**Hand-over after the visit: mobile spot welding cell**

The buyer is an integrator. He wants a spot welding cell on wheels, with a six-axis collaborative arm. His first customer welds small tabs and brackets to steel sheet at several stations and can't justify a fixed cell at each. The integrator will set it up on that site and later reuse the arm and the cart separately.

**Welding**
- Arm reach 1300 mm.
- Electrode force 5,650 N; at least 13,000 A DC.
- Four spots a minute at 9,000 A, all shift.
- Spots up to 100 mm in from a sheet's edge; at least 45 mm between open electrodes.

**Site**
- 400 V three-phase, 40 A. Shop air at 10 bar. No cooling water at the stations.
- Indoors, IP21.
- One person moves the cell between stations, through a 1350 mm gate, and parks it in a bay 1600 mm long.
- The cell without its table weighs at most 300 kg, for the floor of the upper hall.
- It can't be bolted down. Floors fall up to 3 degrees, and it must stand safely with the arm stretched to any side.

**Must fit**
- Arm foot: four M8 on a 170 mm circle and two 8 mm pins, as on the integrator's other stands.
- Tool face: ISO 9409-1-50-4-M6, so that he can fit other tools.
- Electrode caps: ISO 5821, 13 mm, which the customer stocks.
- We supply the top for the customer's table frame: 1219 x 762 mm, 16 mm holes at 50.8 mm pitch for his clamps, upper face 883 mm above the floor.

**Numbers**
- 60 cells a year.
- Build cost under EUR 45,000 each, with tooling written off over the first year.

## Design

**What the gun asks of everything else**

The gun decides this cell, so I start there. The transformer could stay in the cart, with a heavy cable along the arm. But 2 m out and back in 200 mm² copper is 0.35 mΩ, which loses 5 V at 14,500 A. The transformer that I can buy gives 9.3 V, so it rides on the gun. Only 560 V and 242 A then have to reach it, through two 16 mm² leads. I allow 12.5 kg at the tool flange.

For the force I take air: it is at every station, and a cylinder costs less than a servo spindle. A 100 mm piston round a 20 mm rod has 7,540 mm², which gives 5,650 N at 7.5 bar, but leaves nothing for the seals' friction. So the force regulator goes to 8 bar, which gives 6,030 N. An 80 mm piston would need 12 bar even without friction, and the site has 10. The regulator wants 1 bar of headroom, so the air set stands at 9 bar. Only the valve rides on the gun.

The copper rod is the ram, the conductor and the water pipe in one piece. Its smallest conducting section, at the split ring's groove, is 148 mm²; a 0.2 s pulse warms it by about 10 K. A laminate piston and acetal bushes insulate it from the cylinder. The stroke is 52 mm to new caps, with 12 mm more for wear and spring.

The C-arm is milled from 7075-T6 in one piece with its clamping collar, so neither force nor current crosses a joint inside it. Its bar is 22 x 43 mm and lies 144.5 mm from the electrode line: at 6,030 N, 871 N m on 6,780 mm³ is 129 MPa, plus 6 MPa of direct pull. At a screw hole's edge I expect about 200 MPa, and an opening of 3 mm at full force. Both are estimates to be tested, and as the stress returns with every spot, the fatigue life has to be worked out too.

**An arm that carries this at 1300 mm**

A finished arm of this class would, I reckon, take more than half of the cost aim. So I build the arm and buy what is hard to make: strain wave gears, frameless motors, bearings and encoders. All six joints are one design in three sizes.

The gun alone asks 12.5 x 9.81 x 1.3 = 159 N m of the shoulder. With the links I estimate 281 N m there, 145 at the elbow and 45 at the wrist.

- Base and shoulder: a 3.8 N m motor through 100:1 at 78% gives 296 N m, but the size 32 gear bears 281 on average. Peak 330.
- Elbow: 1.8 N m gives 140. Peak 170.
- Wrists: 0.62 N m gives 48. Peak 54.

A larger elbow joint would end the shortfall there, but its mass would hang on a shoulder that has no margin. As drawn, the arm may pass through full stretch but not rest there. So both must grow: the elbow to the shoulder's present size, and the shoulder to a gear and motor still to be worked out, at more weight and cost.

Each joint is a cartridge: crossed roller bearing, gear, motor, brake and drive board, tested on the bench and then slid into its housing. The hollow shafts have 15, 12 and 10 mm bores. The arm's harness passes them with its 8 x 5 mm plugs on.

The housings and the elbow are sand cast in A356 round one core each, with cast walls from 3.5 mm up, and only their openings are milled. Die casting would need five tools for 420 castings a year. The links are drawn 6061 tubes, 110 and 88.9 mm across, bonded to turned flanges. Lids and gun covers are printed in PA12, since moulds for so many different shells would not pay back in a year.

**A cart that must not tip**

I could stand the arm on the cabinet's roof. But that is 2 mm sheet, so a post would have to go down through the electrics, and the arm would be about 240 mm nearer to the operator. I put it on a column behind the cabinet, 532 mm from the front face, on two 80 mm cross beams. Four M12 bolts hold it, through sleeves that keep the beams from crushing.

Two 90 mm legs bolt into the 100 mm rails and carry the rear casters at 1160 mm. The front ones are at 57 mm, so the column stands near the middle of the wheelbase. With a caster's full 120 kg on it, and its wheel trailing 21 mm further back, a leg sees 1,177 N x 521 mm at its rear bolt, on about 36,000 mm³, or 17 MPa.

Forward is the worst side for tipping. With the front wheels swung back, they stand at 78 mm, and I estimate the cart's own centre of mass at 360 mm. Its 215 kg x 9.81 x 0.28 m hold 590 N m, and the 45 kg of arm and gun on the column's axis add about 200. The stretched arm asks up to 312 with its hoses, and a 3 degree floor 107 more with the centre of mass 0.8 m up.

The cabinet is 2 mm sheet, lasered or punched and bent, with clinch nuts. Frame, column and handle are sawn or bent tube, welded and powder coated. Apart from the louvres' punch, none of this needs a tool of its own. The table top is 15 mm 6061 plate, routed with its 360 holes.

**Heat, mains and hoses**

A full weld takes 9.3 V x 14,500 A x 0.2 s = 27 kJ; one of 9,000 A takes about 10 kJ. Five of those a minute are 0.9 kW, so a 1 kW radiator with a fan and a 7 litre tank does, and I save a chiller. The weld board holds welds back while the coolant is over 45 °C.

On the mains a full weld draws 560 V x 242 A = 135.5 kW, or 196 A, for 0.2 s. With 6 s between such welds that is 196 x √(0.2/6) = 36 A rms.

Leads, water, air and signals for the gun need a 28 mm umbilical, which no hollow shaft here passes. It is clamped to the column on the work's side and hangs free to the gun's tail. In return the controller must keep that tail on the work's side, within 1.5 m of the clamp, and the wrists within half a turn each way.

The stop button drops both weld contactors and the gun's valve at once. The axes ramp down and lose their 48 V half a second later, when the brakes catch. None of this keeps a hand out of the 52 mm between the caps. A safety scanner must stop the arm and keep the gun from closing while anyone is within reach; its field is to be worked out for each station, and it adds cost. The start button on the console, 0.54 m from the column's axis, is within reach too, so it must move outside that field.

**Building and servicing it**

Frame, legs and casters come first, then floor, shelf with electrics, sides, back, handle, console and front panel. Tank and column follow. The arm goes on from the base outward: mate a joint, feed the harness, set the radial screws, stretch a rubber ring over them. Lids close last. The gun hangs on the tool flange through an insulating disc, bushes and a ceramic dowel.

Breakers are reset behind the front panel, which comes off with two knurled screws and three others. Caps are twisted off their tapers. To swing the C-arm round, one unplugs its two water elbows and slackens its collar.

**Check against the brief**

- Reach: met in length, 612.7 + 571.6 + 119.9 = 1304 mm. Holding it at rest is missed: the elbow needs 145 N m against 140 rated. With hoses and umbilical I estimate 159 and, at the shoulder, 312: above both ratings, below both peaks. The wrists, at 45 of 48 N m without the hoses, have next to no margin either; what the hoses add there is to be measured before the larger joints are sized. The umbilical also limits where the gun may go.
- Force: to be tested. It is 7,540 mm² x 0.8 MPa = 6,030 N by calculation, with at least 9.5 bar at the inlet. That leaves 6,030 - 5,650 = 380 N for the seals' friction, which is to be measured, and the cylinder is to be checked at 8 bar.
- Current: to be tested through the whole gun; the transformer is rated at 14,500 A.
- Four spots a minute: met by calculation, five; a hot shift is to be tested. The C-arm's short hoses have no slack, so it is cooled only near upright. Swung further, it needs longer ones, which aren't in the model yet; without flow the weld board starts no weld.
- Spot depth and opening: met, 123 mm and 52 mm with new caps.
- Mains: met as 36 A rms; whether the site's fuses bear the 196 A pulses is to be tested. Air: 9.5 of the site's 10 bar must reach the inlet, which is to be measured there while the gun works. No site water: met.
- IP21: to be tested.
- Gate and bay: met by the cart itself, 1188 of 1350 mm over the handle and 1381 of 1600 mm from handle to rear foot brakes. A folded pose that keeps arm, gun and umbilical within that isn't shown yet, and has to be worked out.
- Mass: met by estimate, 298 kg less 38.5 for table and work, or 259.5 of 300 kg. Scanner, larger joints and stronger casters must fit into the rest.
- One person moves it: to be tested.
- Standing free on 3 degrees: against tipping met by calculation, 419 of about 790 N m with the arm out over the front. But each front caster then bears (2,551 - 371/1.1)/2 = 1,107 of its 1,177 N, and over a corner one bears about 1,210, so stronger casters must go in.
- Arm foot, tool face, caps and table top: met, with four M8 and two 8 mm pins on 170 mm, ISO 9409-1-50-4-M6, 13 mm ISO 5821, and 1219 x 762 mm with 16 mm holes at 50.8 mm. For 883 mm the customer's frame must be 868 mm high, which I have to ask the buyer.
- Arm and cart reused separately: met, if the arm's controller leaves the cabinet with it and finds 230 V and a stop circuit there.
- Cost: not costed; parts, labour and tooling, with scanner, larger joints and stronger casters, are to be priced against the EUR 45,000 before release. The own arm, air cylinder, radiator, sand castings and printed covers serve it.

The model that follows still lacks the scanner with a start button outside its field, the larger joints, the stronger casters and the longer hoses for a swung C-arm. I hold back its release for all four.

design.py (build123d, millimetres) builds the pieces and their assembly, and ends with product, the parts list, where each made piece names the folder of its shop programs. Its other words: bodies: what moves as one, the first standing still; joins: how the copies of a body hold; joints: a tree, each at 0 in the pose drawn; stops: copies that meet at the end of a range; couples: gears, screws, belts and cables; cables: drawn only; order: each copy with the way it comes from, and how far; show: about six seconds of the product at work; stands: false if it is held, hung or bolted down; mounted: what a wall, door or bench holds; yearly: how many are made in a year; spec: the ratings, loads, sizes and flows of such a product; drives: what moves each axis; tools: tool points with their payload. Part 1 of 5:

FILE: design.py
"""Mobile spot welding cell: a wheeled cabinet, a six-axis collaborative arm of 1300 mm reach and a transformer C-gun."""

from collections import defaultdict
from dataclasses import dataclass, replace
from functools import cache, partial
from math import atan2, cos, degrees, hypot, radians, sin, sqrt, tan

from build123d import *


# ---------------------------------------------------------------- threads and screws
PITCH = {2.5: 0.45, 3: 0.5, 4: 0.7, 5: 0.8, 6: 1, 8: 1.25, 10: 1.5, 12: 1.75}
CLEAR = {2.5: 2.9, 3: 3.4, 4: 4.5, 5: 5.5, 6: 6.6, 8: 9, 10: 11, 12: 13.5}
CAP_HEAD = {2.5: (4.5, 2), 3: (5.5, 2.5), 4: (7, 3), 5: (8.5, 4), 6: (10, 5), 8: (13, 6), 10: (16, 8), 12: (18, 10)}  # head, key
BUTTON_HEAD = {2.5: (4.7, 1.5), 3: (5.7, 2), 4: (7.6, 2.5), 5: (9.5, 3), 6: (10.5, 4), 8: (14, 5)}
SUNK_HEAD, SINK = 2.24, 0.25  # ISO 10642 head, times the thread; it lies this far under the face
CAP, BUTTON, SUNK = "ISO4762", "ISO7380", "ISO10642"  # in arm and gun all are set with thread locker, and plugs and fittings with sealant; faces that carry weld current are bare
CLINCH = {3: (4.2, 6.3, 1.5), 4: (5.4, 7.9, 2), 5: (6.4, 8.7, 2), 6: (8.7, 11, 4)}  # hole, body, height
WELD_BUSH = {8: (14, 10), 10: (18, 12)}  # outside, length
EDGE_BREAK = 0.3  # on cut edges that a hand meets
LEAD, PLAY = 0.4, 0.05  # lead-in chamfer; a side, between a joint's spigots and their bores
CABLE_BEND = 3.3  # times a cable's diameter

# ---------------------------------------------------------------- arm
SHOULDER_HEIGHT, UPPER_ARM, FOREARM = 180.7, 612.7, 571.55
UPPER_ARM_OFFSET, FOREARM_OFFSET, WRIST_OFFSET = 176, 39.3, 174.15  # sideways from axis 1
WRIST_LENGTH, FLANGE_LENGTH = 119.85, 116.55
LIFT, DROOP = 57.1, 30.2  # upper arm above level, forearm below level
RATIO, ELBOW_FOLD = 100, 165  # every axis turns 360 each way, but the elbow only until the wrist nears the shoulder
RING_WALL, RING_STRETCH, SLIDE_GAP = 1.5, 0.01, 1  # flat ring; gap that the slide ring fills
RIM_SLANT, LID_SLANT, LID_BEVEL, LID_WALL, LID_WEB = 20, 9, 30, 2.5, 2
GASKET, GASKET_GAP = 3, 2  # foam, and what the lid's posts squeeze it to
POST_ANGLES, LOWER_POST, UPPER_POST, BOARD = (60, 180, 300), 12, 6, 1.6
STAR_LIFT, STAR, CODE_HUB, SHAFT_END, CODE_FOOT, CODE_TOP = 1.2, 2, 1.6, 8.6, 9, 10.5  # above the rear flange, but STAR and CODE_HUB are thicknesses
SOLENOID, SOLENOID_EARS, STAR_TOOTH, PIN_STROKE = (13, 10, 8), 7.8, 3, 3.4
SOCKET, LEAD_SOCKET, BRAKE_SOCKET = (11, 10, 6.5), (6, 12, 6), (5, 6, 5)  # a harness plug is 8 x 5, and passes the narrowest cable tube's bore of 10
BOARD_FLAT, TUBE_SOCKET_ANGLE, BRAKE_SOCKET_Y, LEAD_NOTCH = 7, 120, 11, 8
OUTER_NIP, INNER_NIP = 0.12, 0.3  # the roller bearing's seats are this much short of its width, so that the screws clamp the rings
CASE_NOSE, CASE_FLANGE, JOURNAL_PLAY = 1.5, 3, 0.005  # the gear case's wall inside the retainer, and its flange; a side, in the roller bearing's bore
TUBE_PLAY, TUBE_BOSS, TUBE_BUSH, SHAFT_SEAL, WAVE_WASHER = 0.02, 2, (1, 2.5), 4, 1  # a side; wall; wall and length; section; fitted height
MOTOR_BOSS, MOTOR_ROOM = 2, 1  # the motor case's wall round the front bearing; room round windings and rotor
STATOR_PLAY, STATOR_LEDGE = 0.03, 1  # a side, for the adhesive; the step that the stack stops on
AIR_GAP, ROTOR_DRUM, ROTOR_HUB, ROTOR_WEB, SHAFT_SHOULDER = 0.5, 6, 2, 4, 1.4  # walls of the rotor: magnets with their iron, hub and web; the shaft's step behind each bearing
POWER_PINS, POWER_HOLE, MOTOR_PINS, MOTOR_HOLE = ((-2.5, -2.6), (-2.5, 2.6)), 2.2, (4.2, 0, -4.2), 1.8


@dataclass(frozen=True)
class Size:
    """One size of joint. z runs from the housing's output face to its lid, x into its branch. All inside it is"""

    name: str
    r: float  # housing
    wall: float
    branch_z: float
    branch_x: float
    taper: float
    blend: float
    lid_top: float  # above the branch's axis
    lid_flat: float  # radius of its crown
    lip: float  # how far the roller bearing stands out of the housing
    retainer: float  # its lip over the outer ring; its body is half as thick as the bearing is wide
    rim: float  # length and bore of the mouth that takes an output flange
    rim_r: float
    screw: float
    screws: int
    screw_r: float
    pilot_r: float
    roller: tuple  # crossed roller bearing: bore, outside, width
    gear: int
    spline: tuple  # circular spline: radius, width, bolt circle radius
    cup: tuple  # flexspline: radius, length, boss radius, boss height, bolt circle radius
    hub: float
    hub_screw: tuple  # thread, length
    hub_pin: float  # length; as thick as the screws
    tie: tuple  # thread, length, count
    pin: float  # length of the shanks of the diamond pins that clock gear case and circular spline; as thick as the ties
    stator: tuple  # outside, bore, stack, length over the windings
    ball: tuple  # name, bore, outside, width, inner ring's outside
    tube: tuple  # cable tube: outside, wall
    top: float  # rear flange's upper face
    post_r: float
    spring: tuple  # the brake's disc spring: outside, bore, thickness, free and fitted height
    star_r: float
    clip: tuple  # its circlip to DIN 471: shaft, groove, thickness
    brake_angle: float
    lead_angle: float  # of the motor's lead
    lead_r: float
    harness: float
    thread_back: float = 4.5  # the output flange's wall behind the rim screws' threads
    ties_in_wall: bool = False  # the motor case's wall takes in the ties, and carries the rear flange right under their heads

    band = property(lambda s: s.lip + s.retainer + SLIDE_GAP + s.rim)
    seat_r = property(lambda s: s.r - RING_WALL)
    rim_z = property(lambda s: s.branch_z + s.r + 3 - s.r * tan(radians(RIM_SLANT)))
    roller_top = property(lambda s: s.roller[2] - s.lip)
    retainer_top = property(lambda s: s.roller[2] / 2 - s.lip - s.retainer)
    head_seat = property(lambda s: s.screw + 0.2 - s.lip - s.retainer)
    case_seat = property(lambda s: s.retainer_top + CASE_FLANGE)  # floor and radius of the recess in the housing's face
    case_r = property(lambda s: s.screw_r + s.screw + 0.3)
    ledge = property(lambda s: s.case_seat + 3 * s.screw + 2)
    hub_foot = property(lambda s: s.roller_top - 4)
    cup_foot = property(lambda s: s.roller_top + s.hub)
    cup_top = property(lambda s: s.cup_foot + s.cup[1])
    spline_foot = property(lambda s: s.cup_top - s.spline[1])
    front_ball = property(lambda s: s.cup_top + 1.5 + WAVE_WASHER)
    boss_r = property(lambda s: s.ball[2] / 2 + MOTOR_BOSS)  # the motor case's boss round the front bearing; its top is level with the stator's ledge
    stator_foot = property(lambda s: s.rear_ball - MOTOR_ROOM - s.stator[3])
    motor_floor = property(lambda s: s.stator_foot - MOTOR_ROOM)
    rotor_foot = property(lambda s: s.stator_foot + (s.stator[3] - s.stator[2]) / 2)
    hub_seat = property(lambda s: s.front_ball + s.ball[3] + 3.5)  # the shaft's collar that the rotor's hub stops on
    rear_ball = property(lambda s: s.top - 1 - s.ball[3])
    can_r = property(lambda s: s.spline[0] if s.ties_in_wall else s.spline[2] - CLEAR[s.tie[0]] / 2 - 0.3)
    board_z = property(lambda s: s.top + LOWER_POST)
    board_r = property(lambda s: s.post_r + 4)
    flat_x = property(lambda s: s.board_r - BOARD_FLAT)
    code_r = property(lambda s: s.tube[0] / 2 + 6.5)  # parts the two encoder tracks
    spring_top = property(lambda s: STAR_LIFT + STAR + s.spring[4])
    clip_z = property(lambda s: s.spring_top + CODE_HUB)
    tube_foot = property(lambda s: s.hub_foot + 1.5)
    recess_z = property(lambda s: s.cup_foot + s.cup[3] - 1 - s.hub_screw[1])
    pin_floor = property(lambda s: s.cup_foot + s.cup[3] - HUB_PIN_FLOOR)


LARGE = Size("Large", r=75, wall=4.5, branch_z=78, branch_x=80, taper=4, blend=8, lid_top=87, lid_flat=52, lip=3, retainer=3, rim=11, rim_r=69.5,
             screw=4, screws=10, screw_r=68, pilot_r=63.5, roller=(80, 120, 16), gear=32, spline=(55, 14, 50), cup=(41, 42, 26, 9, 20), hub=6,
             hub_screw=(6, 25), hub_pin=24, tie=(5, 90, 8), pin=8, stator=(85, 59, 46, 53), ball=("6805", 25, 37, 7, 28.8), tube=(18, 1.5), top=128, post_r=58,
             spring=(40, 25.4, 0.9, 2.15, 1.2), star_r=25.75, clip=(22, 21, 1.2), brake_angle=90, lead_angle=270, lead_r=38, harness=6, ties_in_wall=True)
MEDIUM = Size("Medium", r=58, wall=4, branch_z=62, branch_x=63, taper=3.5, blend=7, lid_top=69, lid_flat=44, lip=3, retainer=2.5, rim=8.5, rim_r=53,
              screw=3, screws=8, screw_r=52, pilot_r=48, roller=(60, 90, 13), gear=25, spline=(42.5, 10, 37.5), cup=(32, 34, 20, 8, 15), hub=4,
              hub_screw=(5, 20), hub_pin=20, tie=(4, 70, 8), pin=6, stator=(66, 48, 34, 39), ball=("6804", 20, 32, 7, 23.8), tube=(14, 1), top=101, post_r=43,
              spring=(34, 20.4, 0.8, 1.75, 1.05), star_r=21, clip=(18, 17, 1.2), brake_angle=90, lead_angle=270, lead_r=29, harness=5)
SMALL = Size("Small", r=45, wall=3.5, branch_z=56, branch_x=49.35, taper=3, blend=6, lid_top=52, lid_flat=34, lip=2.5, retainer=2.5, rim=8.5, rim_r=40,
             screw=3, screws=6, screw_r=39.5, pilot_r=36.5, roller=(40, 65, 10), gear=20, spline=(35, 7.5, 31), cup=(25.5, 29, 16, 7, 12), hub=3,
             hub_screw=(4, 20), hub_pin=16, tie=(3, 50, 6), pin=5, stator=(54, 37, 20, 26), ball=("6803", 17, 26, 5, 19.9), tube=(12, 1), top=76.5, post_r=31.5,
             spring=(28, 17.3, 0.6, 1.3, 0.8), star_r=19, clip=(16, 15.2, 1), brake_angle=120, lead_angle=225, lead_r=21.5, harness=4, thread_back=3)
SMALL_LONG = replace(SMALL, branch_x=WRIST_OFFSET - FOREARM_OFFSET - SMALL.branch_z - SMALL.band)  # wrist 2 has a longer branch
SIZES, HUB_SCREWS, HUB_PINS = (LARGE, MEDIUM, SMALL), 6, 3
HUB_PIN_FLOOR, HUB_PIN_ROOM = 2, 0.5  # the spring pins are hollow, so their holes in the flexspline are blind: the floor, and the room above a pin
DOWEL_TIGHT, DOWEL_EASY = 0.01, 0.02  # the hole that keeps a dowel is reamed so much under size, the one that goes over it so much over
PIN_HEAD_UNDER = 0.1  # the heads that clock circular splines and force sensor are so much under size, and leave the centring to the pilot

BASE_R, BASE_FOOT, BASE_BOLT_R, BASE_PIN_R, BASE_PORT = 95, 16, 85, 85, 56  # four M8 on 170, two 8 mm pins
BASE_PIN_DEPTH, BASE_SLOT = 10, 10  # the second pin goes into a slot of this length, so that it only clocks the base
BASE_HEIGHT = SHOULDER_HEIGHT - LARGE.branch_z - LARGE.band
ELBOW_BEND, ELBOW_REACH = UPPER_ARM_OFFSET - FOREARM_OFFSET - MEDIUM.branch_z - MEDIUM.band, 68
UPPER_TUBE, FORE_TUBE, TUBE_WALL, BOND, BOND_GAP = 110, 88.9, 3, 25, 0.15
FOOT_FLARE, HEAD_FLARE, ROOT_FLARE, WRIST_FLARE = 26, 8, 16, 4
UPPER_TUBE_FROM = LARGE.branch_x + LARGE.band + FOOT_FLARE
UPPER_TUBE_LENGTH = UPPER_ARM - UPPER_TUBE_FROM - MEDIUM.branch_x - MEDIUM.band - HEAD_FLARE
FORE_TUBE_FROM = ELBOW_REACH + MEDIUM.band + ROOT_FLARE
FORE_TUBE_LENGTH = FOREARM - FORE_TUBE_FROM - SMALL.branch_x - SMALL.band - WRIST_FLARE
MOUNT_LENGTH = FLANGE_LENGTH - SMALL.branch_z - SMALL.band
MOUNT_WEB, SENSOR, SENSOR_BOLT_R, SENSOR_PILOT, SENSOR_DOWEL = (8, 13), (31, 20), 25, 2, (4, 10)
CONVERTER, CONVERTER_X, CONVERTER_EAR, CONVERTER_SCREW, CONVERTER_SOCKET = (16, 20, 7), -22, 1.5, (-4, 13.5), (2, 4)  # its middle; a screw's x and y; how far a socket stands out, and its y
ISO_R, ISO_BOLT_R, ISO_PILOT_R, ISO_BOSS, ISO_PIN = 31.5, 25, 15.75, 6, (6, 14)  # ISO 9409-1-50-4-M6

# ---------------------------------------------------------------- gun: origin on the tool flange, y toward the electrodes
GUN_AXIS, STROKE, FIXED_TIP = -178, 52, 318  # new caps touch after this stroke
OVERTRAVEL = 12  # 3 for the C-arm's spring and 4.5 for the dressing of each cap
AIR_BAR, SQUEEZE = 8, 6030  # newtons before the seals' friction, from a 100 bore round a 20 rod
AIR_HEADROOM = 1  # bar that the force regulator wants above its outlet
BARREL_R, BORE_R, BARREL, BARREL_FLAT, BARREL_SCREW = 54, 50, 92, 53, 81
RELIEF_R, RELIEF_RAMP = 51, (71.5, 74.5)  # both ends of the bore are opened out, so that the O-rings pass the screw holes untouched
HEAD_SCREW_ANGLES, HEAD_SCREW = (60, 120, 246, 294), (8, 5, 6, 8)  # under pan and ridge; shoulder and its length, thread and its length
PLUG, HEAD_ROOM_R, POCKET_R, POCKET_X, REAR_FACE, REAR_BOSS, FRONT_FACE = 27, 32, 42, 25, -97, -112, 118
NOSE_R, NOSE_THREAD, NOSE_END = 22, 42, 226
ROD_R, ROD_BORE, PISTON, ROD_FRONT, ROD_TAIL, ROD_SPIGOT = 10, 10, 14, 232, -183, (16, 26)
STOP_TUBE, NOSE_BORE_R, NOSE_SHOULDER = (11, 15, 15), 12.5, 158  # the tube's radii and spigot; it stands on this shoulder in the front head
SPLIT_RING, PISTON_CAP, PISTON_SCREW_R = (8.5, 17, 4), (27, 8), 21.5  # groove's radius, outside radius, thickness; radius, thickness
SPLIT_RING_PLAY = 0.3  # in the rod's groove, for the scatter of the sheet that the ring is cut from
PISTON_BACK = PLUG - BARREL
BUSH_R, BUSH, BUSH_PLAY, SCRAPER = 14, 24, 0.1, (12.5, 3)  # a side; 0.07 is left once the bush is pressed in
PORT, PORT_DEPTH, HOSE = 10, 6.5, 8  # all air and water ports are M10 x 1, for 8 x 6 tube
REAR_FLOOR, FRONT_FLOOR = REAR_BOSS + BUSH, FRONT_FACE - 8
CAP_SIZE, CAP_SEAT, SHANK_THREAD = (13, 20), 8, 12  # ISO 5821 female cap, 1:10 taper
TERMINAL, TERMINAL_PLATE, TERMINAL_SLIT, TERMINAL_ROOM = (26, 22, 56), (-21, 36, 14.5), 1.5, (12, 37.5)  # body; plate's top, foot and thickness
SEAL_LEAD = (17, 2.5, 20)  # the lead-in for the spigot's O-ring begins below the slit: depth, length, degrees
SHUNT, SHUNT_BEND, SHUNT_DROP, SHUNT_REACH = (25, 8), 30, 20, 14  # width and thickness; radius of its loop; where the leaves quit a fused end, from its bolt and its face
SHOE, KEEL_SLOT, COOLING = (24, 60, 6), (54, -247, -99), (4.5, 0.25)  # top, foot, thickness; width and ends; tube's outside and wall
C_BACK, C_REAR, C_FRONT, C_NOSE, C_TOP, C_THROAT, C_FOOT, C_TOE, C_WIDE = 171, 221, 390, 436, -12, -55, -122, -195, 22
CLAMP_R, CLAMP_LENGTH, CLAMP_EAR, THROAT_R, C_EYE = 35, 40, 34, 25, (196, -68, 8)  # the eye that a spare arm hangs by: y, z, diameter
C_NECK, C_CHAMFER, C_DIMPLE = C_FOOT - 12, 1.5, (402, -54, 1.5)  # the drill jig takes the arm by its eye and by this dimple: y, z, depth
RETURN_WAY, FEED_WAY, FEED_MOUTH, FEED_SLANT, WATERWAY = 407.5, 422, 413.5, 30, 10.5
FEED_SPOT = 6, 2  # the spot face that the slanted mouth is drilled from, inside the gasket's window
WATER_Z, WATER_RAIL, RAIL_END, HOSE_END, WATER_GASKET = -34, (12, 148, 24), 420, 148, (2, 1.7)  # the gasket, of 60 Shore A, free and squeezed
WATER_CHANNEL, NIPPLE, COUPLER, COLLET = 9, 8, (18, 15), (11, 2, 0.4)  # a coupler's height, and how deep a stem goes into it; its catch: from the stem's tip, width, depth
WATER_SCREWS = [(y, z) for y in (-50, 50) for z in (-8, 8)]
WASHER, SPACER_R, SPACER_FLANGE, SPACER_BORE, SPACER_BOLT_R, COLLAR = 2, 27, 9, (30, 34), 20, 2
SADDLE, FLUTE, FLUTE_R = (54, 184, 8), 22, 29.5
SADDLE_TOP = GUN_AXIS + BARREL_FLAT + SADDLE[2]
KEEL, KEEL_WIDE, KEEL_SIDE, KEEL_TOP = 3, 96, 18, GUN_AXIS - BARREL_FLAT
TRANSFORMER, TRANSFORMER_FEET = (84, 206, 62), 7.5
TRANSFORMER_TOP = KEEL_TOP - KEEL - TRANSFORMER_FEET
TRANSFORMER_SCREWS = [(x, y) for x in (-32, 32) for y in (-55, 60)]
PAN_SCREWS = [(x, y) for x in (-20, 20) for y in (-70, 100)]
LINK_SCREWS = [(x, z) for x in (-10, 10) for z in (GUN_AXIS - 40, GUN_AXIS - 82)]
VALVE_X, VALVE_HIGH, VALVE_SCREWS = 36, 24, (-212, -162)
COVER_WALL, PAN_WIDE, PAN_TOP, PAN_BOTTOM, PAN_FRONT, PAN_BACK = 2, 110, -205, -317, 131, -290
PAN_SEAM = -92  # the pan is in two lengths that fit the powder bed
HOOD_BACK, HOOD_SCREW = -243, 46
PAN_SIDE_SCREW, PAN_NOSE_SCREW, PAN_BRACKET = (-234, -282), (111, -266), (18, 36)  # y and z of each; width, and x of the screw in its foot
SEAM, RIDGE_SEAMS = (1.2, 0.6), (-44, 60)  # width and depth; y
RIDGE_WIDE, RIDGE_TOP, RIDGE_FRONT, RIDGE_SCREWS = 60, -101, HOSE_END + 13, (-48, 48)
HOSE_X = C_WIDE / 2 + WATER_GASKET[1] + WATER_RAIL[0] / 2
GUN_SCREEN = (87, 36, 42)
RELIEF_Z, RELIEF_BOLT_R, RELIEF_LOCK_AT, UMBILICAL, UMBILICAL_GLAND = -266, 42, (32.5, 25.5, 60), 28, 40  # the lock screw's radius, height and angle

# ---------------------------------------------------------------- cart: origin on the floor under the middle of its front
HALF, DEPTH, DECK, TOP, SLOPE_FOOT, SLOPE_BACK, LIP = 515, 426, 215, 1120, 932, 152, 908
SHEET, FOLD, RETURN = 2, 2, 30  # thickness, inside radius, width of flanges
BEND = SHEET + FOLD
SLOPE = degrees(atan2(TOP - SLOPE_FOOT, SLOPE_BACK + SHEET))
SLOPE_LENGTH = hypot(TOP - SLOPE_FOOT, SLOPE_BACK + SHEET)
RAIL, LEG, BEAM, TUBE_STEEL, RAIL_LENGTH, LEG_FROM, LEG_TO = 100, 90, 80, 4, 688, 400, 1194
RAIL_X, RAIL_FOOT, TIE = HALF - RAIL / 2, DECK - RAIL, (60, 20, 2)
BEAM_Y, LEG_BOLTS, FLOOR_BOLTS, CRUSH_SLEEVE = (455, 645), (430, 660), (50, 388), (20, 3)
CASTER_Y, WHEEL, TRAIL = (57, 1160), (80, 35), 21
ARM_Y, COLUMN_R, COLUMN_WALL, FOOT_PLATE, TOP_PLATE, PEDESTAL_FRONT, PEDESTAL_BOLT_X, HARNESS_Z = 532, 100, 4, 12, 20, 429, 125, 320
PANEL_HALF, PANEL_TOP, APRON_FOOT = HALF - RETURN - 1, 797, 750
PULL, PULL_X, PULL_Z, LATCH_X, BRACKET_X, BRACKET_Z, BRACKET = (95, 42), 291, 681, 415, 300, 778, (80, 36, 6)
GRILLE, GRILLE_Y, GRILLE_Z, GRILLE_SCREWS = (228, 220), 220, 424, (148, 108)
LOUVRE, LOUVRE_Y, LOUVRE_Z, LOUVRE_PITCH, LOUVRES = (84, 18, 7), (244, 356), 850, 34, 6
HANDLE, HANDLE_X, HANDLE_Z, HANDLE_END, HANDLE_KNEE, BAR_Y, BAR_Z, HANDLE_BEND, STRUT, STUB_Y, SLEEVE = 28, 580, 784, 420, 14, -134, 917, 70, 16, 304, 78
HANDLE_RISE = degrees(atan2(BAR_Z - HANDLE_Z, HANDLE_KNEE - BAR_Y))
STRUT_RISE = degrees(atan2(BAR_Z - BRACKET_Z, -BAR_Y + SHEET - BRACKET[2]))
SCREEN, SCREEN_X, SCREEN_S, SCREEN_SCREWS = (157, 86), (-313, -113), 146, (84, 48)  # s runs up the slope
METER, METER_AT = (68, 44), (438, 160)
SLOPE_BUTTONS = [(-465, 47), (-415, 47), (-360, 47), (462, 85), (462, 47), (420, 47)]
APRON_SOCKETS, STOP_AT, KEY_AT, BOSS_AT = [(-428, 836), (-315, 836), (-240, 880)], (451, 872), (-449, 226), (-464, 375)
BOX_FROM, BOX_TO, BOX_TOP, PORT_AT = 160, HALF - SHEET, 396, (510, 246)
FILLER_AT, FILLER_R = (245, 590), 28  # behind the cabinet
SHELF_X, SHELF_Z, SHELF_Y = 380, 620, (40, DEPTH - SHEET - BEND)
DIN_Z, DIN_HALF, DIN_PITCH, SWITCH_AT, SWITCH = 960, 340, 130, (-440, 900), (64, 70)
SERVICE_X, SERVICE_Y, SERVICE_Z, SERVICE_HIGH, SERVICE_HALF = -180, 140, 480, 150, 145  # the second rail, on a plate behind the front panel
REGULATOR_AT, PROBE_AT = (-440, 340), (335, 262)  # x and z
WELD_BOARD, WELD_BOARD_AT, SIGNAL_SOCKET = (150, 90), (290, 105), (16, 7, 9)
WELD_SOCKETS = {name: Pos(22 * (k % 6) - 55, 35 if k < 6 else -35, BOARD) for k, name in
                enumerate(("robot", "supply", "regulator", "coolant", "pump", "fan", "inverter", "gun screen", "gun", "pressure", "safety", "panel"))}
MAINS_PLUG_AT = (-300, 880)
HOSE_CLAMP, HOSE_CLAMP_SCREW, ANCHOR, ANCHOR_AT = (59, 30, 42), 20, (76, 6), (-55, 705, 950)  # DIN 3015-1 clamp, size 4; its plate's width and thickness; its middle

# ---------------------------------------------------------------- table and work: origin on the middle of the table's near top edge
TABLE_AT, TABLE, TABLE_HOLE, TABLE_PITCH, TABLE_GRID = (0, 1514, 883), (1219, 762, 15), 16, 50.8, (24, 15)
WORK_FROM, WORK_TO, WORK_Y, WORK_HIGH, WORK_FOOT = -552, 600, 20, 146, 9.5 * TABLE_PITCH
TAB, TAB_PITCH, LOW_TAB_X, HIGH_TAB_X, TAB_SHEET = (60, 70, 18), 300, 559, 405, 1.5


# ================================================================ features that many pieces share
ON, UNDER = (Align.CENTER, Align.CENTER, Align.MIN), (Align.CENTER, Align.CENTER, Align.MAX)
FLIP = Rot(180, 0, 0)


def outline(points, plane=Plane.XY):
    """A face through corners (u, v); a third number rounds that corner, or chamfers it if it is negative."""
    with BuildSketch() as sketch:
        with BuildLine():
            Polyline([p[:2] for p in points], close=True)
        make_face()
        for u, v, size in (p for p in points if len(p) == 3):
            corner = sketch.vertices().sort_by_distance((u, v, 0))[0]
            fillet(corner, size) if size > 0 else chamfer(corner, -size)
    face = sketch.face()
    return plane * (face if face.normal_at().Z > 0 else -face)


def turn(points, mode=Mode.ADD):
    """Revolves corners (radius, z) about Z."""
    revolve(outline(points, Plane.XZ), Axis.Z, mode=mode)


def ring(inner, outer, z0, z1):
    turn([(inner, z0), (outer, z0), (outer, z1), (inner, z1)])


def block(x0, x1, y0, y1, z0, z1, mode=Mode.ADD):
    with Locations(((x0 + x1) / 2, (y0 + y1) / 2, (z0 + z1) / 2)):
        Box(abs(x1 - x0), abs(y1 - y0), abs(z1 - z0), mode=mode)


def facing(at, way):
    """A place at a point whose z looks that way."""
    return Location(Plane(at, z_dir=way))


def circle(r, count, z=0, start=None):
    """Places on a bolt circle; the first lies half a step from x."""
    first = 180 / count if start is None else start
    return [Rot(0, 0, first + 360 * k / count) * Pos(r, 0, z) for k in range(count)]


def drilled(places, d, depth, above=0.2):
    with Locations(*[p * Pos(0, 0, above) for p in places]):
        Cylinder(d / 2, depth + above, align=UNDER, mode=Mode.SUBTRACT)


def tapped(places, d, depth):
    """Blind tapped holes, drilled two pitches deeper."""
    drilled(places, d, depth)
    drilled(places, d - PITCH[d], depth + 2 * PITCH[d])


def countersunk(places, d, depth):
    r, wide = CLEAR[d] / 2, SUNK_HEAD * d / 2 + SINK
    section = outline([(0, 0.1), (wide + 0.1, 0.1), (r, r - wide), (r, -depth - 0.1), (0, -depth - 0.1)], Plane.XZ)
    with Locations(*places):
        add(Solid.revolve(section, 360, Axis.Z), mode=Mode.SUBTRACT)


def behind(places, deep):
    """Places on the far face of what lies under them, looking away from it."""
    return [p * Pos(0, 0, -deep) * FLIP for p in places]


def sunk(places):
    return [p * Pos(0, 0, -SINK) for p in places]


def fold(plane, start, end, *legs, t=SHEET, r=FOLD):
    """Flanges on a sheet that lies on the plane, bent along start to end, to the right of that line. A leg is (degrees up, flat length)."""
    a, b = plane.from_local_coords(start), plane.from_local_coords(end)
    across = Plane(a, x_dir=(b - a).cross(plane.z_dir), z_dir=a - b)
    point, heading, pieces = Vector(0, t / 2), 0, []
    for angle, length in legs:
        side = Vector(0, t / 2).rotate(Axis.Z, heading)
        centre = point + side * ((2 * r + t) / t if angle > 0 else -(2 * r + t) / t)
        swing = lambda p, share: centre + (p - centre).rotate(Axis.Z, angle * share)
        arcs = [Edge.make_three_point_arc(*(swing(p, k) for k in (0, 0.5, 1))) for p in (point + side, point - side)]
        pieces.append(Face(Wire([*arcs, *(Edge.make_line(arcs[0] @ k, arcs[1] @ k) for k in (0, 1))])))
        point, heading = swing(point, 1), heading + angle
        run = Vector(length, 0).rotate(Axis.Z, heading)
        pieces.append(Face(Wire.make_polygon([arcs[0] @ 1, arcs[1] @ 1, (arcs[1] @ 1) + run, (arcs[0] @ 1) + run])))
        point += run
    extrude([across * face for face in pieces], (b - a).length, dir=(b - a).normalized())


def rectangle(u0, u1, v0, v1, corner=None):
    return [(u, v, corner) if corner else (u, v) for u, v in ((u0, v0), (u1, v0), (u1, v1), (u0, v1))]


def window(plane, u, v, wide, high, corner, depth):
    extrude(outline(rectangle(u - wide / 2, u + wide / 2, v - high / 2, v + high / 2, corner), plane), depth, both=True, mode=Mode.SUBTRACT)


def hexagon(flats, z0, z1, mode=Mode.ADD):
    corners = [(flats / sqrt(3) * cos(radians(a)), flats / sqrt(3) * sin(radians(a))) for a in range(0, 360, 60)]
    extrude(outline(corners, Plane.XY.offset(z0)), z1 - z0, mode=mode)


# ================================================================ standard parts
def make_screw(kind, d, length):
    tip = [(0, -length), (d / 2, -length, -0.12 * d)]
    with BuildPart() as part:
        if kind == CAP:
            (head, key), top = CAP_HEAD[d], d
            turn([*tip, (d / 2, 0), (head / 2, 0), (head / 2, top, -0.08 * d), (0, top)])
        elif kind == BUTTON:
            (head, key), top = BUTTON_HEAD[d], 0.55 * d
            turn([*tip, (d / 2, 0), (head / 2, 0), (head / 2, 0.1 * d), (0.41 * head, 0.36 * d), (0.27 * head, top), (0, top)])
        else:
            key, top = BUTTON_HEAD[d][1], 0
            turn([*tip, (d / 2, (1 - SUNK_HEAD) * d / 2), (SUNK_HEAD * d / 2, 0), (0, 0)])
        hexagon(key, top - 0.4 * d, top, Mode.SUBTRACT)
    return part.part


def make_nut(d, flats, high):
    with BuildPart() as part:
        hexagon(flats, 0, high)
        Hole(d / 2)
    return part.part


def make_lock_nut():
    with BuildPart() as part:
        hexagon(18, 0, 10.8)
        turn([(0, 10.8), (8.45, 10.8), (7.2, 14.4), (0, 14.4)])
        Hole(6)
    return part.part


def make_ring(inner, outer, z0, z1):
    with BuildPart() as part:
        ring(inner, outer, z0, z1)
    return part.part


def make_race(inner, outer, z0, z1, outside):
    """A ring with the two corners of its seat broken."""
    with BuildPart() as part:
        turn([(r, z, -0.3) if (r == outer) == outside else (r, z) for r, z in ((inner, z0), (outer, z0), (outer, z1), (inner, z1))])
    return part.part


def make_ball_ring(bore, outside, wide, pitch, is_outer):
    """One ring of a deep groove ball bearing."""
    r, seat = (pitch / 2 + 0.05, outside / 2) if is_outer else (pitch / 2, bore / 2)
    with BuildPart() as part:
        add(make_race(*sorted((r, seat)), 0, wide, is_outer))
        with Locations((0, 0, wide / 2)):
            Torus(pitch / 2, wide / 5 + 0.05 * is_outer, mode=Mode.SUBTRACT if is_outer else Mode.ADD)
    return part.part


def make_round(*corners):
    with BuildPart() as part:
        turn(corners)
    return part.part


def make_diamond_pin(d, shank, head, under):
    """Its head is relieved along x, so that it locates along y only."""
    r, head_r = d / 2 + 0.005, (d - under) / 2  # m6
    top = [(r, 0), (head_r, 0), (head_r, head, -0.1 * d)] if under else [(r, head, -0.1 * d)]
    with BuildPart() as part:
        turn([(0, -shank), (r, -shank, -0.1 * d), *top, (0, head)])
        for side in (-1, 1):
            extrude(outline([(0, -1.2 * r), (side * 0.8 * r, -0.4 * r), (side * 0.8 * r, 0.4 * r), (0, 1.2 * r), (side * d, d), (side * d, -d)]), head, mode=Mode.SUBTRACT)
    return part.part


def make_box(x, y, z):
    with BuildPart() as part:
        Box(x, y, z, align=ON)
    return part.part


def make_o_ring(bore, cord):
    with BuildPart() as part:
        Torus((bore + cord) / 2, cord / 2)
    return part.part


def make_standoff(length):
    with BuildPart() as part:
        hexagon(5.5, 0, length)
        Cylinder(1.5, 5.5, align=UNDER)
        drilled([Pos(0, 0, length)], 3, min(length - 1, 7))
    return part.part


# ================================================================ joints
# Inside each housing: crossed roller bearing, strain wave gear, frameless motor, pin brake, two encoders and the drive board
def rim_screws(s):
    """Radial screws of a mouth whose shoulder is z = 0 and whose rim stands up."""
    return [p * Rot(0, 90, 0) for p in circle(s.seat_r, s.screws, s.rim / 2 + 0.3)]


def spigot_threads(s, shoulder=0):
    tapped([Pos(0, 0, shoulder) * p * Pos(0, 0, s.rim_r - s.seat_r) for p in rim_screws(s)], s.screw, 2 * s.screw)


def rim_corners(s, z=0, inner=None):
    """A mouth in section, from the outside over the rim to the shoulder that a spigot stops on."""
    return [(s.r, z), (s.seat_r, z), (s.seat_r, z + s.rim), (s.rim_r, z + s.rim, -LEAD), (s.rim_r, z), (inner or s.rim_r - 2.5, z)]


def mouth(s):
    return Location(Plane((s.branch_x, 0, s.branch_z), x_dir=(0, 0, 1), z_dir=(1, 0, 0)))


def rim_plane(s, lift=0):
    return Plane(Pos(0, 0, s.rim_z) * Rot(0, -RIM_SLANT, 0)).offset(lift)


@cache
def housing_skin(s):
    """Barrel and slightly conical branch, blended; both run on past their ends."""
    reach = s.branch_x + 30
    with BuildPart() as part:
        with Locations((0, 0, -30)):
            Cylinder(s.r, s.branch_z + s.r + 70, rotation=(0, 0, 180), align=ON)
        with Locations(Plane((0, 0, s.branch_z), x_dir=(0, 0, -1), z_dir=(1, 0, 0))):
            Cone(s.r - s.taper, s.r - s.taper + s.taper * reach / s.branch_x, reach, align=ON)
        fillet(part.edges().filter_by(GeomType.BSPLINE), s.blend)
    return part.part


@cache
def housing_room(s, pilot_r, past=30):
    """The cored hollow, with the ring that the cartridge is screwed to."""
    ledge, inside = s.ledge, s.r - s.wall
    with BuildPart() as part:
        with Locations(Plane((0, 0, s.branch_z), x_dir=(0, 0, 1), z_dir=(1, 0, 0))):
            Cylinder(s.rim_r - 2.5, s.branch_x + s.rim + past, align=ON)
        turn([(0, 0), (s.r - 0.5, 0), (s.r - 1.5, ledge), (0, ledge + 3)], Mode.SUBTRACT)
        turn([(0, -past), (pilot_r, -past), (pilot_r, ledge), (inside, ledge + inside - pilot_r), (inside, s.branch_z + s.r + past), (0, s.branch_z + s.r + past)])
    return part.part


def cut_mouth(s, place):
    """Seat of the flat ring, bore, shoulder and screw holes."""
    outside = [(s.seat_r, 0), (s.r + 6, 0), (s.r + 6, 40), (0, 40), (0, 0), (s.rim_r, 0), (s.rim_r, s.rim - LEAD), (s.rim_r + LEAD, s.rim), (s.seat_r, s.rim)]
    revolve(place * outline(outside, Plane.XZ), Axis(place), mode=Mode.SUBTRACT)
    countersunk([place * p for p in rim_screws(s)], s.screw, s.seat_r - s.rim_r + 1)


def case_screws(s, z):
    """They clamp retainer and gear case to the housing. At a friction of 0.15 they carry 710, 270 or 150 N m, against peaks of 330, 170 and 54."""
    return circle(s.screw_r, 2 * s.screws, z)


def case_pin(s, z):
    """The pilot centres the gear case, and this one diamond pin clocks it."""
    return circle(s.screw_r, 1, z, 180)


def make_housing(s):
    with BuildPart() as part:
        add(housing_skin(s))
        add(housing_room(s, s.pilot_r - 2), mode=Mode.SUBTRACT)
        split(bisect_by=Plane.XY)
        split(bisect_by=rim_plane(s), keep=Keep.BOTTOM)
        turn([(0, 0), (s.case_r + LEAD, 0), (s.case_r, LEAD), (s.case_r, s.case_seat), (s.pilot_r + LEAD, s.case_seat), (s.pilot_r, s.case_seat + LEAD), (s.pilot_r, s.ledge + 3), (0, s.ledge + 3)], Mode.SUBTRACT)
        tapped([p * FLIP for p in case_screws(s, s.case_seat)], s.screw, 2.5 * s.screw + 1)
        drilled([p * FLIP for p in case_pin(s, s.case_seat)], s.tie[0] - DOWEL_TIGHT, s.pin + 0.5)
        cut_mouth(s, mouth(s))
    return part.part


def lid_body(s, wall):
    """A tapered skirt under a slanted, bevelled crown."""
    crown, edge, drop = Pos(0, 0, s.branch_z + s.lid_top - wall) * Rot(0, -LID_SLANT, 0), s.lid_flat - wall / 4, s.r * tan(radians(LID_BEVEL))
    with BuildPart() as part:
        with Locations((0, 0, s.rim_z - s.r)):
            Cone(s.r - wall + 1, s.r - wall - 3, 2 * s.r + 20, rotation=(0, 0, 180), align=ON)
        revolve(crown * outline([(0, 0), (edge, 0, 12), (edge + s.r, -drop), (edge + s.r, -3 * s.r), (0, -3 * s.r)], Plane.XZ), Axis(crown), mode=Mode.INTERSECT)
    return part.part


def posts(s, z):
    return [Rot(0, 0, a) * Pos(s.post_r, 0, z) for a in POST_ANGLES]


def rim_band(s, inner, outer, lift):
    """The flat band that the slanted rim shows between two radii."""
    stretch = 1 / cos(radians(RIM_SLANT))
    with BuildSketch(rim_plane(s, lift)) as sketch:
        with Locations((lift * tan(radians(RIM_SLANT)), 0)):
            Ellipse(outer * stretch, outer)
            Ellipse(inner * stretch, inner, mode=Mode.SUBTRACT)
    return sketch.sketch


def make_lid(s):
    foot = s.board_z + BOARD + UPPER_POST
    with BuildPart() as bosses:
        with Locations(*posts(s, foot)):
            Cylinder(5.6, s.r, align=ON)
        add(lid_body(s, 1), mode=Mode.INTERSECT)
    with BuildPart() as part:
        add(lid_body(s, 0))
        add(lid_body(s, LID_WALL), mode=Mode.SUBTRACT)
        split(bisect_by=rim_plane(s, GASKET_GAP + 1))
        extrude(rim_band(s, s.r - s.wall - 1, s.r + 1.2, GASKET_GAP), 2.6, dir=(0, 0, 1))  # bead
        add(bosses.part)
        drilled(posts(s, foot + LID_WEB + s.r), 7.6, s.r)
        drilled(posts(s, foot + LID_WEB), CLEAR[3] + 0.2, LID_WEB)
        drilled(posts(s, foot), 7, 4, above=0)
    return part.part


def make_lid_gasket(s):
    with BuildPart() as part:
        extrude(rim_band(s, s.r - s.wall + 0.2, s.r + 1, 0), GASKET)
    return part.part


def make_flat_ring(s):
    with BuildPart() as part:
        ring(round(s.seat_r * (1 - RING_STRETCH), 1), s.r + 0.2, 0, s.band - 0.3)
    return part.part


def make_slide_ring(s):
    with BuildPart() as part:
        ring(s.rim_r - 2, s.seat_r - 0.2, 0, SLIDE_GAP - 0.2)
    return part.part


def ties(s, z):
    return circle(s.spline[2], s.tie[2], z)


def spline_pin(s, z):
    """One diamond pin clocks the circular spline in its pilot. At a friction of 0.15 the ties carry 540, 240 or 90 N m."""
    return circle(s.spline[2], 1, z, 0)


def make_gear_case(s):
    roller_r, way_r, skirt = s.roller[1] / 2, max(s.cup[0] + 1.5, s.spline[2] - s.tie[0] - 0.5), s.spline[0] + 1.3
    step, nose, flange, under = s.roller_top + 4, roller_r + CASE_NOSE, s.case_r - 0.2, s.retainer_top + OUTER_NIP
    with BuildPart() as part:
        turn([(roller_r, 0.5 - s.lip, -LEAD), (nose, 0.5 - s.lip, -LEAD), (nose, under), (flange, under), (flange, s.case_seat), (s.pilot_r - PLAY, s.case_seat),
              (s.pilot_r - PLAY, step, -LEAD) if s.pilot_r > skirt + 1 else (s.pilot_r - PLAY, step),
              (skirt, step if s.pilot_r > skirt + 1 else step + 1), (skirt, s.spline_foot + 3), (s.spline[0] + 0.02, s.spline_foot + 3, -0.3), (s.spline[0] + 0.02, s.spline_foot),
              (way_r, s.spline_foot), (way_r, s.roller_top + 1), (roller_r - 3, s.roller_top + 1), (roller_r - 3, s.roller_top), (roller_r, s.roller_top)])
        drilled(case_screws(s, s.case_seat), CLEAR[s.screw], CASE_FLANGE)
        drilled(case_pin(s, s.case_seat), s.tie[0] + DOWEL_EASY, CASE_FLANGE)
        tapped(ties(s, s.spline_foot), s.tie[0], 2 * s.tie[0] + 2)
        drilled(spline_pin(s, s.spline_foot), s.tie[0] - DOWEL_TIGHT, s.pin + 0.5)
    return part.part


def make_retainer(s):
    """A turned flange that sits round the gear case's nose, and holds the roller bearing's outer ring against the arm's tilting moment."""
    roller_r, face, rim, body = s.roller[1] / 2, -s.lip - s.retainer, s.seat_r - 0.15, s.case_r - 0.2
    bore, outside = roller_r + CASE_NOSE + 2 * PLAY, [(rim, -0.5), (body, -0.5), (body, s.retainer_top)]
    with BuildPart() as part:
        turn([(roller_r - 3, face), (rim, face), *outside, (bore, s.retainer_top, -LEAD), (bore, -s.lip, 0.5), (roller_r - 3, -s.lip)])
        drilled([p * FLIP for p in case_screws(s, face)], CAP_HEAD[s.screw][0] + 0.5, s.head_seat - face)
        drilled([p * FLIP for p in case_screws(s, face)], CLEAR[s.screw], s.retainer_top - face)
    return part.part


def hub_screws(s, z):
    return circle(s.cup[4], HUB_SCREWS, z)


def hub_pins(s, z):
    """Coiled spring pins, driven in from outside once the flange is home in its bearing. They give to the holes' errors of position, and shear at 900, 450 or 240 N m."""
    return circle(s.cup[4], HUB_PINS, z, 0)


def make_output_flange(s):
    journal, face, web = s.roller[0] / 2, s.rim - s.band, s.rim - s.band - 4
    spigot, hollow, recess = s.rim_r - PLAY, s.rim_r - 2 * s.screw - s.thread_back, journal - 3.5
    with BuildPart() as part:
        turn([(hollow, -s.band, -LEAD), (spigot, -s.band, -LEAD), (spigot, face), (s.rim_r - 2.2, face), (s.rim_r - 2.2, face + 0.6), (journal + 3, face + 0.6), (journal + 3, -s.lip),
              (journal - JOURNAL_PLAY, -s.lip), (journal - JOURNAL_PLAY, s.hub_foot, -LEAD), (s.tube[0] / 2, s.hub_foot), (s.tube[0] / 2, s.recess_z, -1), (recess, s.recess_z), (recess, web), (hollow, web)])
        drilled(hub_screws(s, s.hub_foot), CLEAR[s.hub_screw[0]], s.hub_foot - s.recess_z)
        drilled(hub_pins(s, s.hub_foot), s.hub_screw[0], s.hub_foot - s.recess_z)
        spigot_threads(s, -s.band)
    return part.part


def make_output_hub(s):
    """Its boss centres the flexspline outside and seats the cable tube inside."""
    journal, seat, foot, top = s.roller[0] / 2, s.tube[0] / 2, s.hub_foot + INNER_NIP, s.cup_foot + s.cup[3]
    way, boss = seat - s.tube[1], seat + TUBE_BOSS - 0.01
    with BuildPart() as part:
        turn([(way, foot, -LEAD), (journal - 0.02, foot, -LEAD), (journal - 0.02, s.roller_top), (journal + 3, s.roller_top), (journal + 3, s.cup_foot),
              (boss, s.cup_foot), (boss, top, -LEAD), (seat, top, -LEAD), (seat, s.tube_foot), (way, s.tube_foot)])
        drilled(hub_screws(s, s.cup_foot), CLEAR[s.hub_screw[0]], s.cup_foot - foot)
        drilled(hub_pins(s, s.cup_foot), s.hub_screw[0], s.cup_foot - foot)
    return part.part


def make_cable_tube(s):
    """Ground outside. It sits in the hub, runs in the shaft seal, and ends in a bush in the drive board, just above its code ring and beside that ring's read head."""
    way, r, top = s.tube[0] / 2 - s.tube[1], s.tube[0] / 2 - TUBE_PLAY, s.board_z + BOARD
    with BuildPart() as part:
        turn([(way, s.tube_foot), (r, s.tube_foot, -0.3), (r, top, -LEAD), (way, top)])
    return part.part


def make_motor_case(s):
    """The front bearing floats in its boss, on a wave washer; the rear one is fixed. The windings reach down round that boss."""
    ball_r, stator_r, skirt, floor = s.ball[2] / 2 + 0.005, s.stator[0] / 2 + STATOR_PLAY, s.spline[0] + 1.3, s.motor_floor
    ledge, washer = s.rotor_foot, s.front_ball - WAVE_WASHER
    with BuildPart() as part:
        turn([(ball_r - 2, washer - 1), (s.cup[0] + 1.5, washer - 1), (s.cup[0] + 1.5, s.cup_top), (s.spline[0] + 0.02, s.cup_top), (s.spline[0] + 0.02, s.cup_top - 2.5, -0.3),
              (skirt, s.cup_top - 2.5), (skirt, s.cup_top + 5), (s.can_r, s.cup_top + 5), (s.can_r, s.rear_ball), (stator_r, s.rear_ball, -LEAD), (stator_r, ledge), (stator_r - STATOR_LEDGE, ledge),
              (stator_r - STATOR_LEDGE, floor), (s.boss_r, floor), (s.boss_r, ledge), (ball_r, ledge, -LEAD), (ball_r, washer), (ball_r - 2, washer)])
        drilled(ties(s, s.rear_ball), CLEAR[s.tie[0]], s.rear_ball - s.cup_top)
    return part.part


def solenoid_place(s):
    return Rot(0, 0, s.brake_angle) * Pos(s.star_r + 1.5, 0, s.top)


def solenoid_screws(z):
    return [Pos(3.5, y, z) for y in (-SOLENOID_EARS, SOLENOID_EARS)]


def lead_place(s, z):
    return Rot(0, 0, s.lead_angle) * Pos(s.lead_r, 0, z)


def notch_place(s, z):
    """A quarter turn from the motor's socket, which gives the lead the slack to be plugged in with the board lifted."""
    return Rot(0, 0, 90) * lead_place(s, z)


def lead_notch(s):
    """Open to the rim, so that the motor's lead is laid in with its plug on."""
    with BuildSketch() as sketch:
        with Locations(notch_place(s, 0) * Pos(s.board_r / 2, 0, 0)):
            SlotCenterToCenter(s.board_r, LEAD_NOTCH)
    return sketch.face()

def make_rear_flange(s):
    ball_r, pilot, thick = s.ball[2] / 2 + 0.015, s.stator[0] / 2, s.top - s.rear_ball
    with BuildPart() as part:
        turn([(ball_r, s.rear_ball, -LEAD), (pilot - 1.5, s.rear_ball), (pilot - 1.5, s.rear_ball - 1.5), (pilot, s.rear_ball - 1.5, -LEAD), (pilot, s.rear_ball),
              (s.board_r, s.rear_ball), (s.board_r, s.top, -LEAD), (ball_r - 2, s.top), (ball_r - 2, s.top - 1), (ball_r, s.top - 1)])
        drilled(ties(s, s.top), CLEAR[s.tie[0]], thick)
        drilled(posts(s, s.top), 3, thick)
        drilled([solenoid_place(s) * p for p in solenoid_screws(0)], 2.5, thick + 1.5)
        extrude(Pos(0, 0, s.top) * lead_notch(s), thick + 1.5, dir=(0, 0, -1), mode=Mode.SUBTRACT)
    return part.part


def make_rotor_shaft(s):
    bore, seat, back = s.tube[0] / 2 + 0.5, s.ball[1] / 2, s.ball[1] / 2 + SHAFT_SHOULDER
    shoulder, end, stub, step = s.front_ball + s.ball[3], s.top + SHAFT_END, s.ball[1] / 2 - 0.5, s.top + s.spring_top
    tail, groove, low, high = s.clip[0] / 2, s.clip[1] / 2, s.top + s.clip_z - 0.1, s.top + s.clip_z + s.clip[2]
    with BuildPart() as part:
        turn([(bore, s.spline_foot), (stub, s.spline_foot, -0.3), (stub, s.cup_top), (seat, s.cup_top, -0.3), (seat, shoulder), (back, shoulder), (back, shoulder + 1), (back + ROTOR_HUB, shoulder + 1),
              (back + ROTOR_HUB, s.hub_seat), (back, s.hub_seat), (back, s.rear_ball), (seat, s.rear_ball), (seat, step, -0.2), (tail, step),
              (tail, low), (groove, low), (groove, high), (tail, high), (tail, end, -0.2), (bore, end)])
    return part.part


def make_brake_star(s):
    with BuildPart() as part:
        with BuildSketch():
            Circle(s.star_r - STAR_TOOTH)
            with PolarLocations(0, 6, s.brake_angle + 30):
                Rectangle(s.star_r, 4, align=(Align.MIN, Align.CENTER))
            Circle(s.ball[1] / 2 + 0.15, mode=Mode.SUBTRACT)
        extrude(amount=STAR)
    return part.part


def make_brake_washer(s):
    """The disc spring's inner edge presses the star on this with 910, 590 or 280 N. At a friction of 0.12 to 0.2 the joint slips, back-driven, at 370 to 620, 195 to 325 or 78 to 130 N m:
    above the 281, 145 or 45 of the arm's weight, and below the 841, 369 or 191 that its gear bears for a moment."""
    with BuildPart() as part:
        ring(s.ball[1] / 2 + 0.03, s.ball[4] / 2 - 0.05, -1, STAR_LIFT)
    return part.part


def make_drive_board(s):
    sockets = board_sockets(s)
    with BuildPart() as part:
        with BuildSketch():
            Circle(s.board_r)
            split(bisect_by=Plane.YZ.offset(s.flat_x), keep=Keep.BOTTOM)  # the plugs from the branch and the brake come up past this flat
            Circle(s.tube[0] / 2 + TUBE_BUSH[0] + 0.05, mode=Mode.SUBTRACT)
            with Locations(*posts(s, 0)):
                Circle(1.6, mode=Mode.SUBTRACT)
        extrude(amount=BOARD)
        drilled([sockets[name] * Pos(*pin, 0) for name in ("tube", "branch") for pin in POWER_PINS], POWER_HOLE, BOARD)
        drilled([sockets["motor"] * Pos(0, y, 0) for y in MOTOR_PINS], MOTOR_HOLE, BOARD)
    return part.part


def board_sockets(s):
    """Both harnesses and the brake plug in on top, under the lid. The motor plugs in underneath, on the bench, before the board is screwed down. x is the way a socket opens."""
    under = lambda angle, r: Rot(0, 0, angle) * Pos(r, 0, 0) * FLIP
    return dict(tube=Rot(0, 0, TUBE_SOCKET_ANGLE) * Pos(3 * s.harness + 8, 0, BOARD) * Rot(0, 0, 180), branch=Pos(s.flat_x - 1 - SOCKET[0] / 2, 0, BOARD),
                brake=Pos(s.flat_x - 1 - BRAKE_SOCKET[0] / 2, BRAKE_SOCKET_Y, BOARD), motor=under(s.lead_angle, s.lead_r), motor_head=under(165, s.code_r + 3), output_head=under(65, s.code_r - 2.5))


# Bought units of a joint, to their catalogue sizes
def make_circular_spline(s):
    with BuildPart() as part:
        add(make_race(s.cup[0] + 0.3, s.spline[0], s.spline_foot, s.cup_top, True))
        drilled(ties(s, s.cup_top), CLEAR[s.tie[0]], s.spline[1])
        drilled(spline_pin(s, s.cup_top), s.tie[0] + DOWEL_EASY, s.spline[1])
    return part.part


def make_flexspline(s):
    (r, _, boss_r, boss, _), z, bore = s.cup, s.cup_foot, s.tube[0] / 2 + TUBE_BOSS
    with BuildPart() as part:
        turn([(bore, z), (boss_r, z, -0.3), (boss_r, z + 2), (r, z + 2, 1.5), (r, s.cup_top), (r - 0.8, s.cup_top), (r - 0.8, z + 2.8, 0.7), (boss_r, z + 2.8), (boss_r, z + boss), (bore, z + boss)])
        drilled(hub_screws(s, z + boss), s.hub_screw[0], boss)
        drilled([p * FLIP for p in hub_pins(s, z)], s.hub_screw[0], s.pin_floor - z)
    return part.part


def make_wave_generator(s):
    """Its hub is bored for the rotor shaft and for the seal on the cable tube."""
    bore, race, seal, low = s.ball[1] / 2 - 0.52, s.cup[0] - 0.9, s.tube[0] / 2 + SHAFT_SEAL, s.spline_foot - SHAFT_SEAL - 0.5
    with BuildPart() as part:
        turn([(bore, s.spline_foot), (seal, s.spline_foot), (seal, low, -LEAD), (seal + 2, low), (seal + 2, s.spline_foot + 2), (0.72 * race, s.spline_foot + 2), (0.72 * race, s.spline_foot),
              (race, s.spline_foot), (race, s.cup_top), (bore, s.cup_top, -0.3)])
    return part.part


def make_shaft_seal(s):
    """Keeps the gear's grease out of the gap between rotor shaft and cable tube."""
    lip, r = s.tube[0] / 2 - 0.15, s.tube[0] / 2 + SHAFT_SEAL + 0.02
    with BuildPart() as part:
        turn([(lip + 1.2, 0), (r, 0, -0.3), (r, -SHAFT_SEAL), (r - 1.2, -SHAFT_SEAL), (r - 1.2, -1.2), (lip + 1.8, -1.2), (lip + 0.8, 0.5 - SHAFT_SEAL), (lip, 1 - SHAFT_SEAL)])
    return part.part


def make_stator(s):
    r, bore, end = s.stator[0] / 2, s.stator[1] / 2, s.stator_foot + s.stator[3]
    with BuildPart() as part:
        add(make_race(bore, r, s.rotor_foot, s.rotor_foot + s.stator[2], True))
        turn([(bore + 1, s.stator_foot, 1.5), (r - 2, s.stator_foot, 1.5), (r - 2, end, 1.5), (bore + 1, end, 1.5)])  # windings
    return part.part


def make_rotor(s):
    """A ring of magnets on a steel hub, recessed for the front bearing. The two larger ones are hollow behind a web."""
    bore, r, top = s.ball[1] / 2 + SHAFT_SHOULDER + 0.03, s.stator[1] / 2 - AIR_GAP, s.rotor_foot + s.stator[2]
    hub, drum, web = bore + ROTOR_HUB, r - ROTOR_DRUM, s.hub_seat + ROTOR_WEB
    recess, roof = s.boss_r + MOTOR_ROOM, s.front_ball + s.ball[3] + MOTOR_ROOM
    with BuildPart() as part:
        turn([(bore, s.hub_seat, -0.3), (hub + MOTOR_ROOM, s.hub_seat), (hub + MOTOR_ROOM, roof), (recess, roof), (recess, s.rotor_foot), (r, s.rotor_foot), (r, top), (bore, top, -0.3)])
        if drum > hub + ROTOR_HUB:
            turn([(hub, web), (drum, web), (drum, top), (hub, top)], Mode.SUBTRACT)
    return part.part


def make_disc_spring(s):
    """Its rim bears on the code ring's hub, at 1.5 times the radius at which it bears on the star, so it turns with the shaft."""
    (outside, bore, thick, _, high), z = s.spring, STAR_LIFT + STAR
    with BuildPart() as part:
        turn([(bore / 2, z), (bore / 2 + 0.5, z), (outside / 2, z + high - thick), (outside / 2, z + high), (outside / 2 - 0.5, z + high), (bore / 2, z + thick)])
    return part.part


def make_circlip(s):
    _, groove, thick = s.clip
    with BuildPart() as part:
        with BuildSketch():
            with Locations((-0.5, 0)):
                Circle(groove / 2 + 2)
            with GridLocations(0, 4.4, 1, 2), Locations((groove / 2 + 1.8, 0)):
                RectangleRounded(4, 3.4, 1)
                Circle(0.85, mode=Mode.SUBTRACT)
            Circle(groove / 2, mode=Mode.SUBTRACT)
            Rectangle(groove, 1, align=(Align.MIN, Align.CENTER), mode=Mode.SUBTRACT)
        extrude(amount=thick)
    return part.part


def make_motor_code_ring(s):
    bore, seat, flare = s.clip[0] / 2 + 0.02, s.spring[0] / 2 + 0.2, s.clip_z - 0.6
    with BuildPart() as part:
        turn([(bore, s.spring_top), (seat, s.spring_top), (seat, flare), (s.code_r + 5.5, flare), (s.code_r + 5.5, CODE_TOP), (s.code_r + 0.5, CODE_TOP), (s.code_r + 0.5, s.clip_z), (bore, s.clip_z)])
    return part.part


def make_solenoid():
    with BuildPart() as part:
        block(0, SOLENOID[0], -SOLENOID[1] / 2, SOLENOID[1] / 2, 0, SOLENOID[2])
        block(0.5, 6.5, -SOLENOID_EARS - 2.7, SOLENOID_EARS + 2.7, 0, 1.5)
        drilled(solenoid_screws(1.5), CLEAR[2.5], 1.5)
        drilled([facing((0, 0, STAR_LIFT + STAR / 2 + 0.5), (-1, 0, 0))], 4, 10)
    return part.part


def make_socket(long, wide, high):
    with BuildPart() as part:
        Box(long, wide, high, align=ON)
        block(-1, 1, -wide / 4, wide / 4, high, high - 0.8, Mode.SUBTRACT)  # latch
    return part.part


# ================================================================ base, links and tool mount
def base_bolts(z):
    return circle(BASE_BOLT_R, 4, z)


def base_pins(z):
    return circle(BASE_PIN_R, 2, z, 90)


def base_slot():
    with BuildSketch() as sketch:
        with Locations(base_pins(0)[1]):
            SlotOverall(BASE_SLOT, 8)
    return sketch.face()


BOLT_POCKET = [(-10, 0, 7.5), (35, -50), (35, 50)]  # flares outward from each bolt
BASE_PORT_PLACE = facing((-78, 0, BASE_PORT), (-1, 0, 0))
BASE_EARTH = Rot(0, 0, -15) * facing((-BASE_R, 0, BASE_FOOT / 2), (-1, 0, 0))  # masked from the paint


def make_base():
    s = LARGE
    with BuildPart() as part:
        turn([(73, 0, -1), (BASE_R, 0, -0.6), (BASE_R, BASE_FOOT), (BASE_R - 1.5, BASE_FOOT + 6), (s.r + 0.5, BASE_HEIGHT - 10), *rim_corners(s, BASE_HEIGHT), (s.rim_r - 2.5, 52), (73, 40)])
        with BuildSketch(Plane.XY.offset(BASE_FOOT)):
            with PolarLocations(BASE_BOLT_R, 4, 45):
                add(outline(BOLT_POCKET))
        extrude(amount=BASE_HEIGHT, mode=Mode.SUBTRACT)
        drilled(base_bolts(BASE_FOOT), CLEAR[8], BASE_FOOT)
        drilled([base_pins(0)[0] * FLIP], 8, BASE_PIN_DEPTH)
        extrude(base_slot(), BASE_PIN_DEPTH, dir=(0, 0, 1), mode=Mode.SUBTRACT)
        drilled([BASE_PORT_PLACE * Pos(0, 0, 12)], 24, 12)
        drilled([BASE_PORT_PLACE], 16, 14)
        tapped([BASE_EARTH], 6, 13.5)
        countersunk([Pos(0, 0, BASE_HEIGHT) * p for p in rim_screws(s)], s.screw, 5)
    return part.part


def make_base_connector():
    with BuildPart() as part:
        turn([(0, -9), (8, -9), (8, 0), (11, 0), (11, 32, 4), (0, 32)])
        with Locations(Pos(0, 0, 22) * Rot(0, 90, 0)):
            Cylinder(9.5, 24, align=ON)
        revolve(Pos(0, 0, 22) * outline([(22, 0), (22, 14), (30, 14), (30, 18), (46, 18, 3), (46, 11), (43, 11), (43, 0)]), Axis((0, 0, 22), (1, 0, 0)))
    return part.part


ELBOW_MOUTHS = Location(), Location(Plane((ELBOW_REACH, 0, -ELBOW_BEND), x_dir=(0, 0, 1), z_dir=(1, 0, 0)))


def elbow_body(r, end_r, past):
    """A quarter bend of section radius r between two straight ends."""
    with BuildPart() as part:
        with BuildSketch():
            Circle(r)
        revolve(axis=Axis((ELBOW_BEND, 0, 0), (0, -1, 0)), revolution_arc=90)
        Cylinder(end_r, MEDIUM.rim + past, align=ON)
        with Locations(ELBOW_MOUTHS[1] * Pos(0, 0, ELBOW_BEND - ELBOW_REACH)):
            Cylinder(r, ELBOW_REACH - ELBOW_BEND, align=ON)
        with Locations(ELBOW_MOUTHS[1]):
            Cylinder(end_r, MEDIUM.rim + past, align=ON)
    return part.part


def make_elbow():
    s = MEDIUM
    with BuildPart() as part:
        add(elbow_body(s.r, s.r, 1))
        add(elbow_body(s.rim_r - 1.5, s.rim_r - 1.5, 2), mode=Mode.SUBTRACT)
        for place in ELBOW_MOUTHS:
            cut_mouth(s, place)
    return part.part
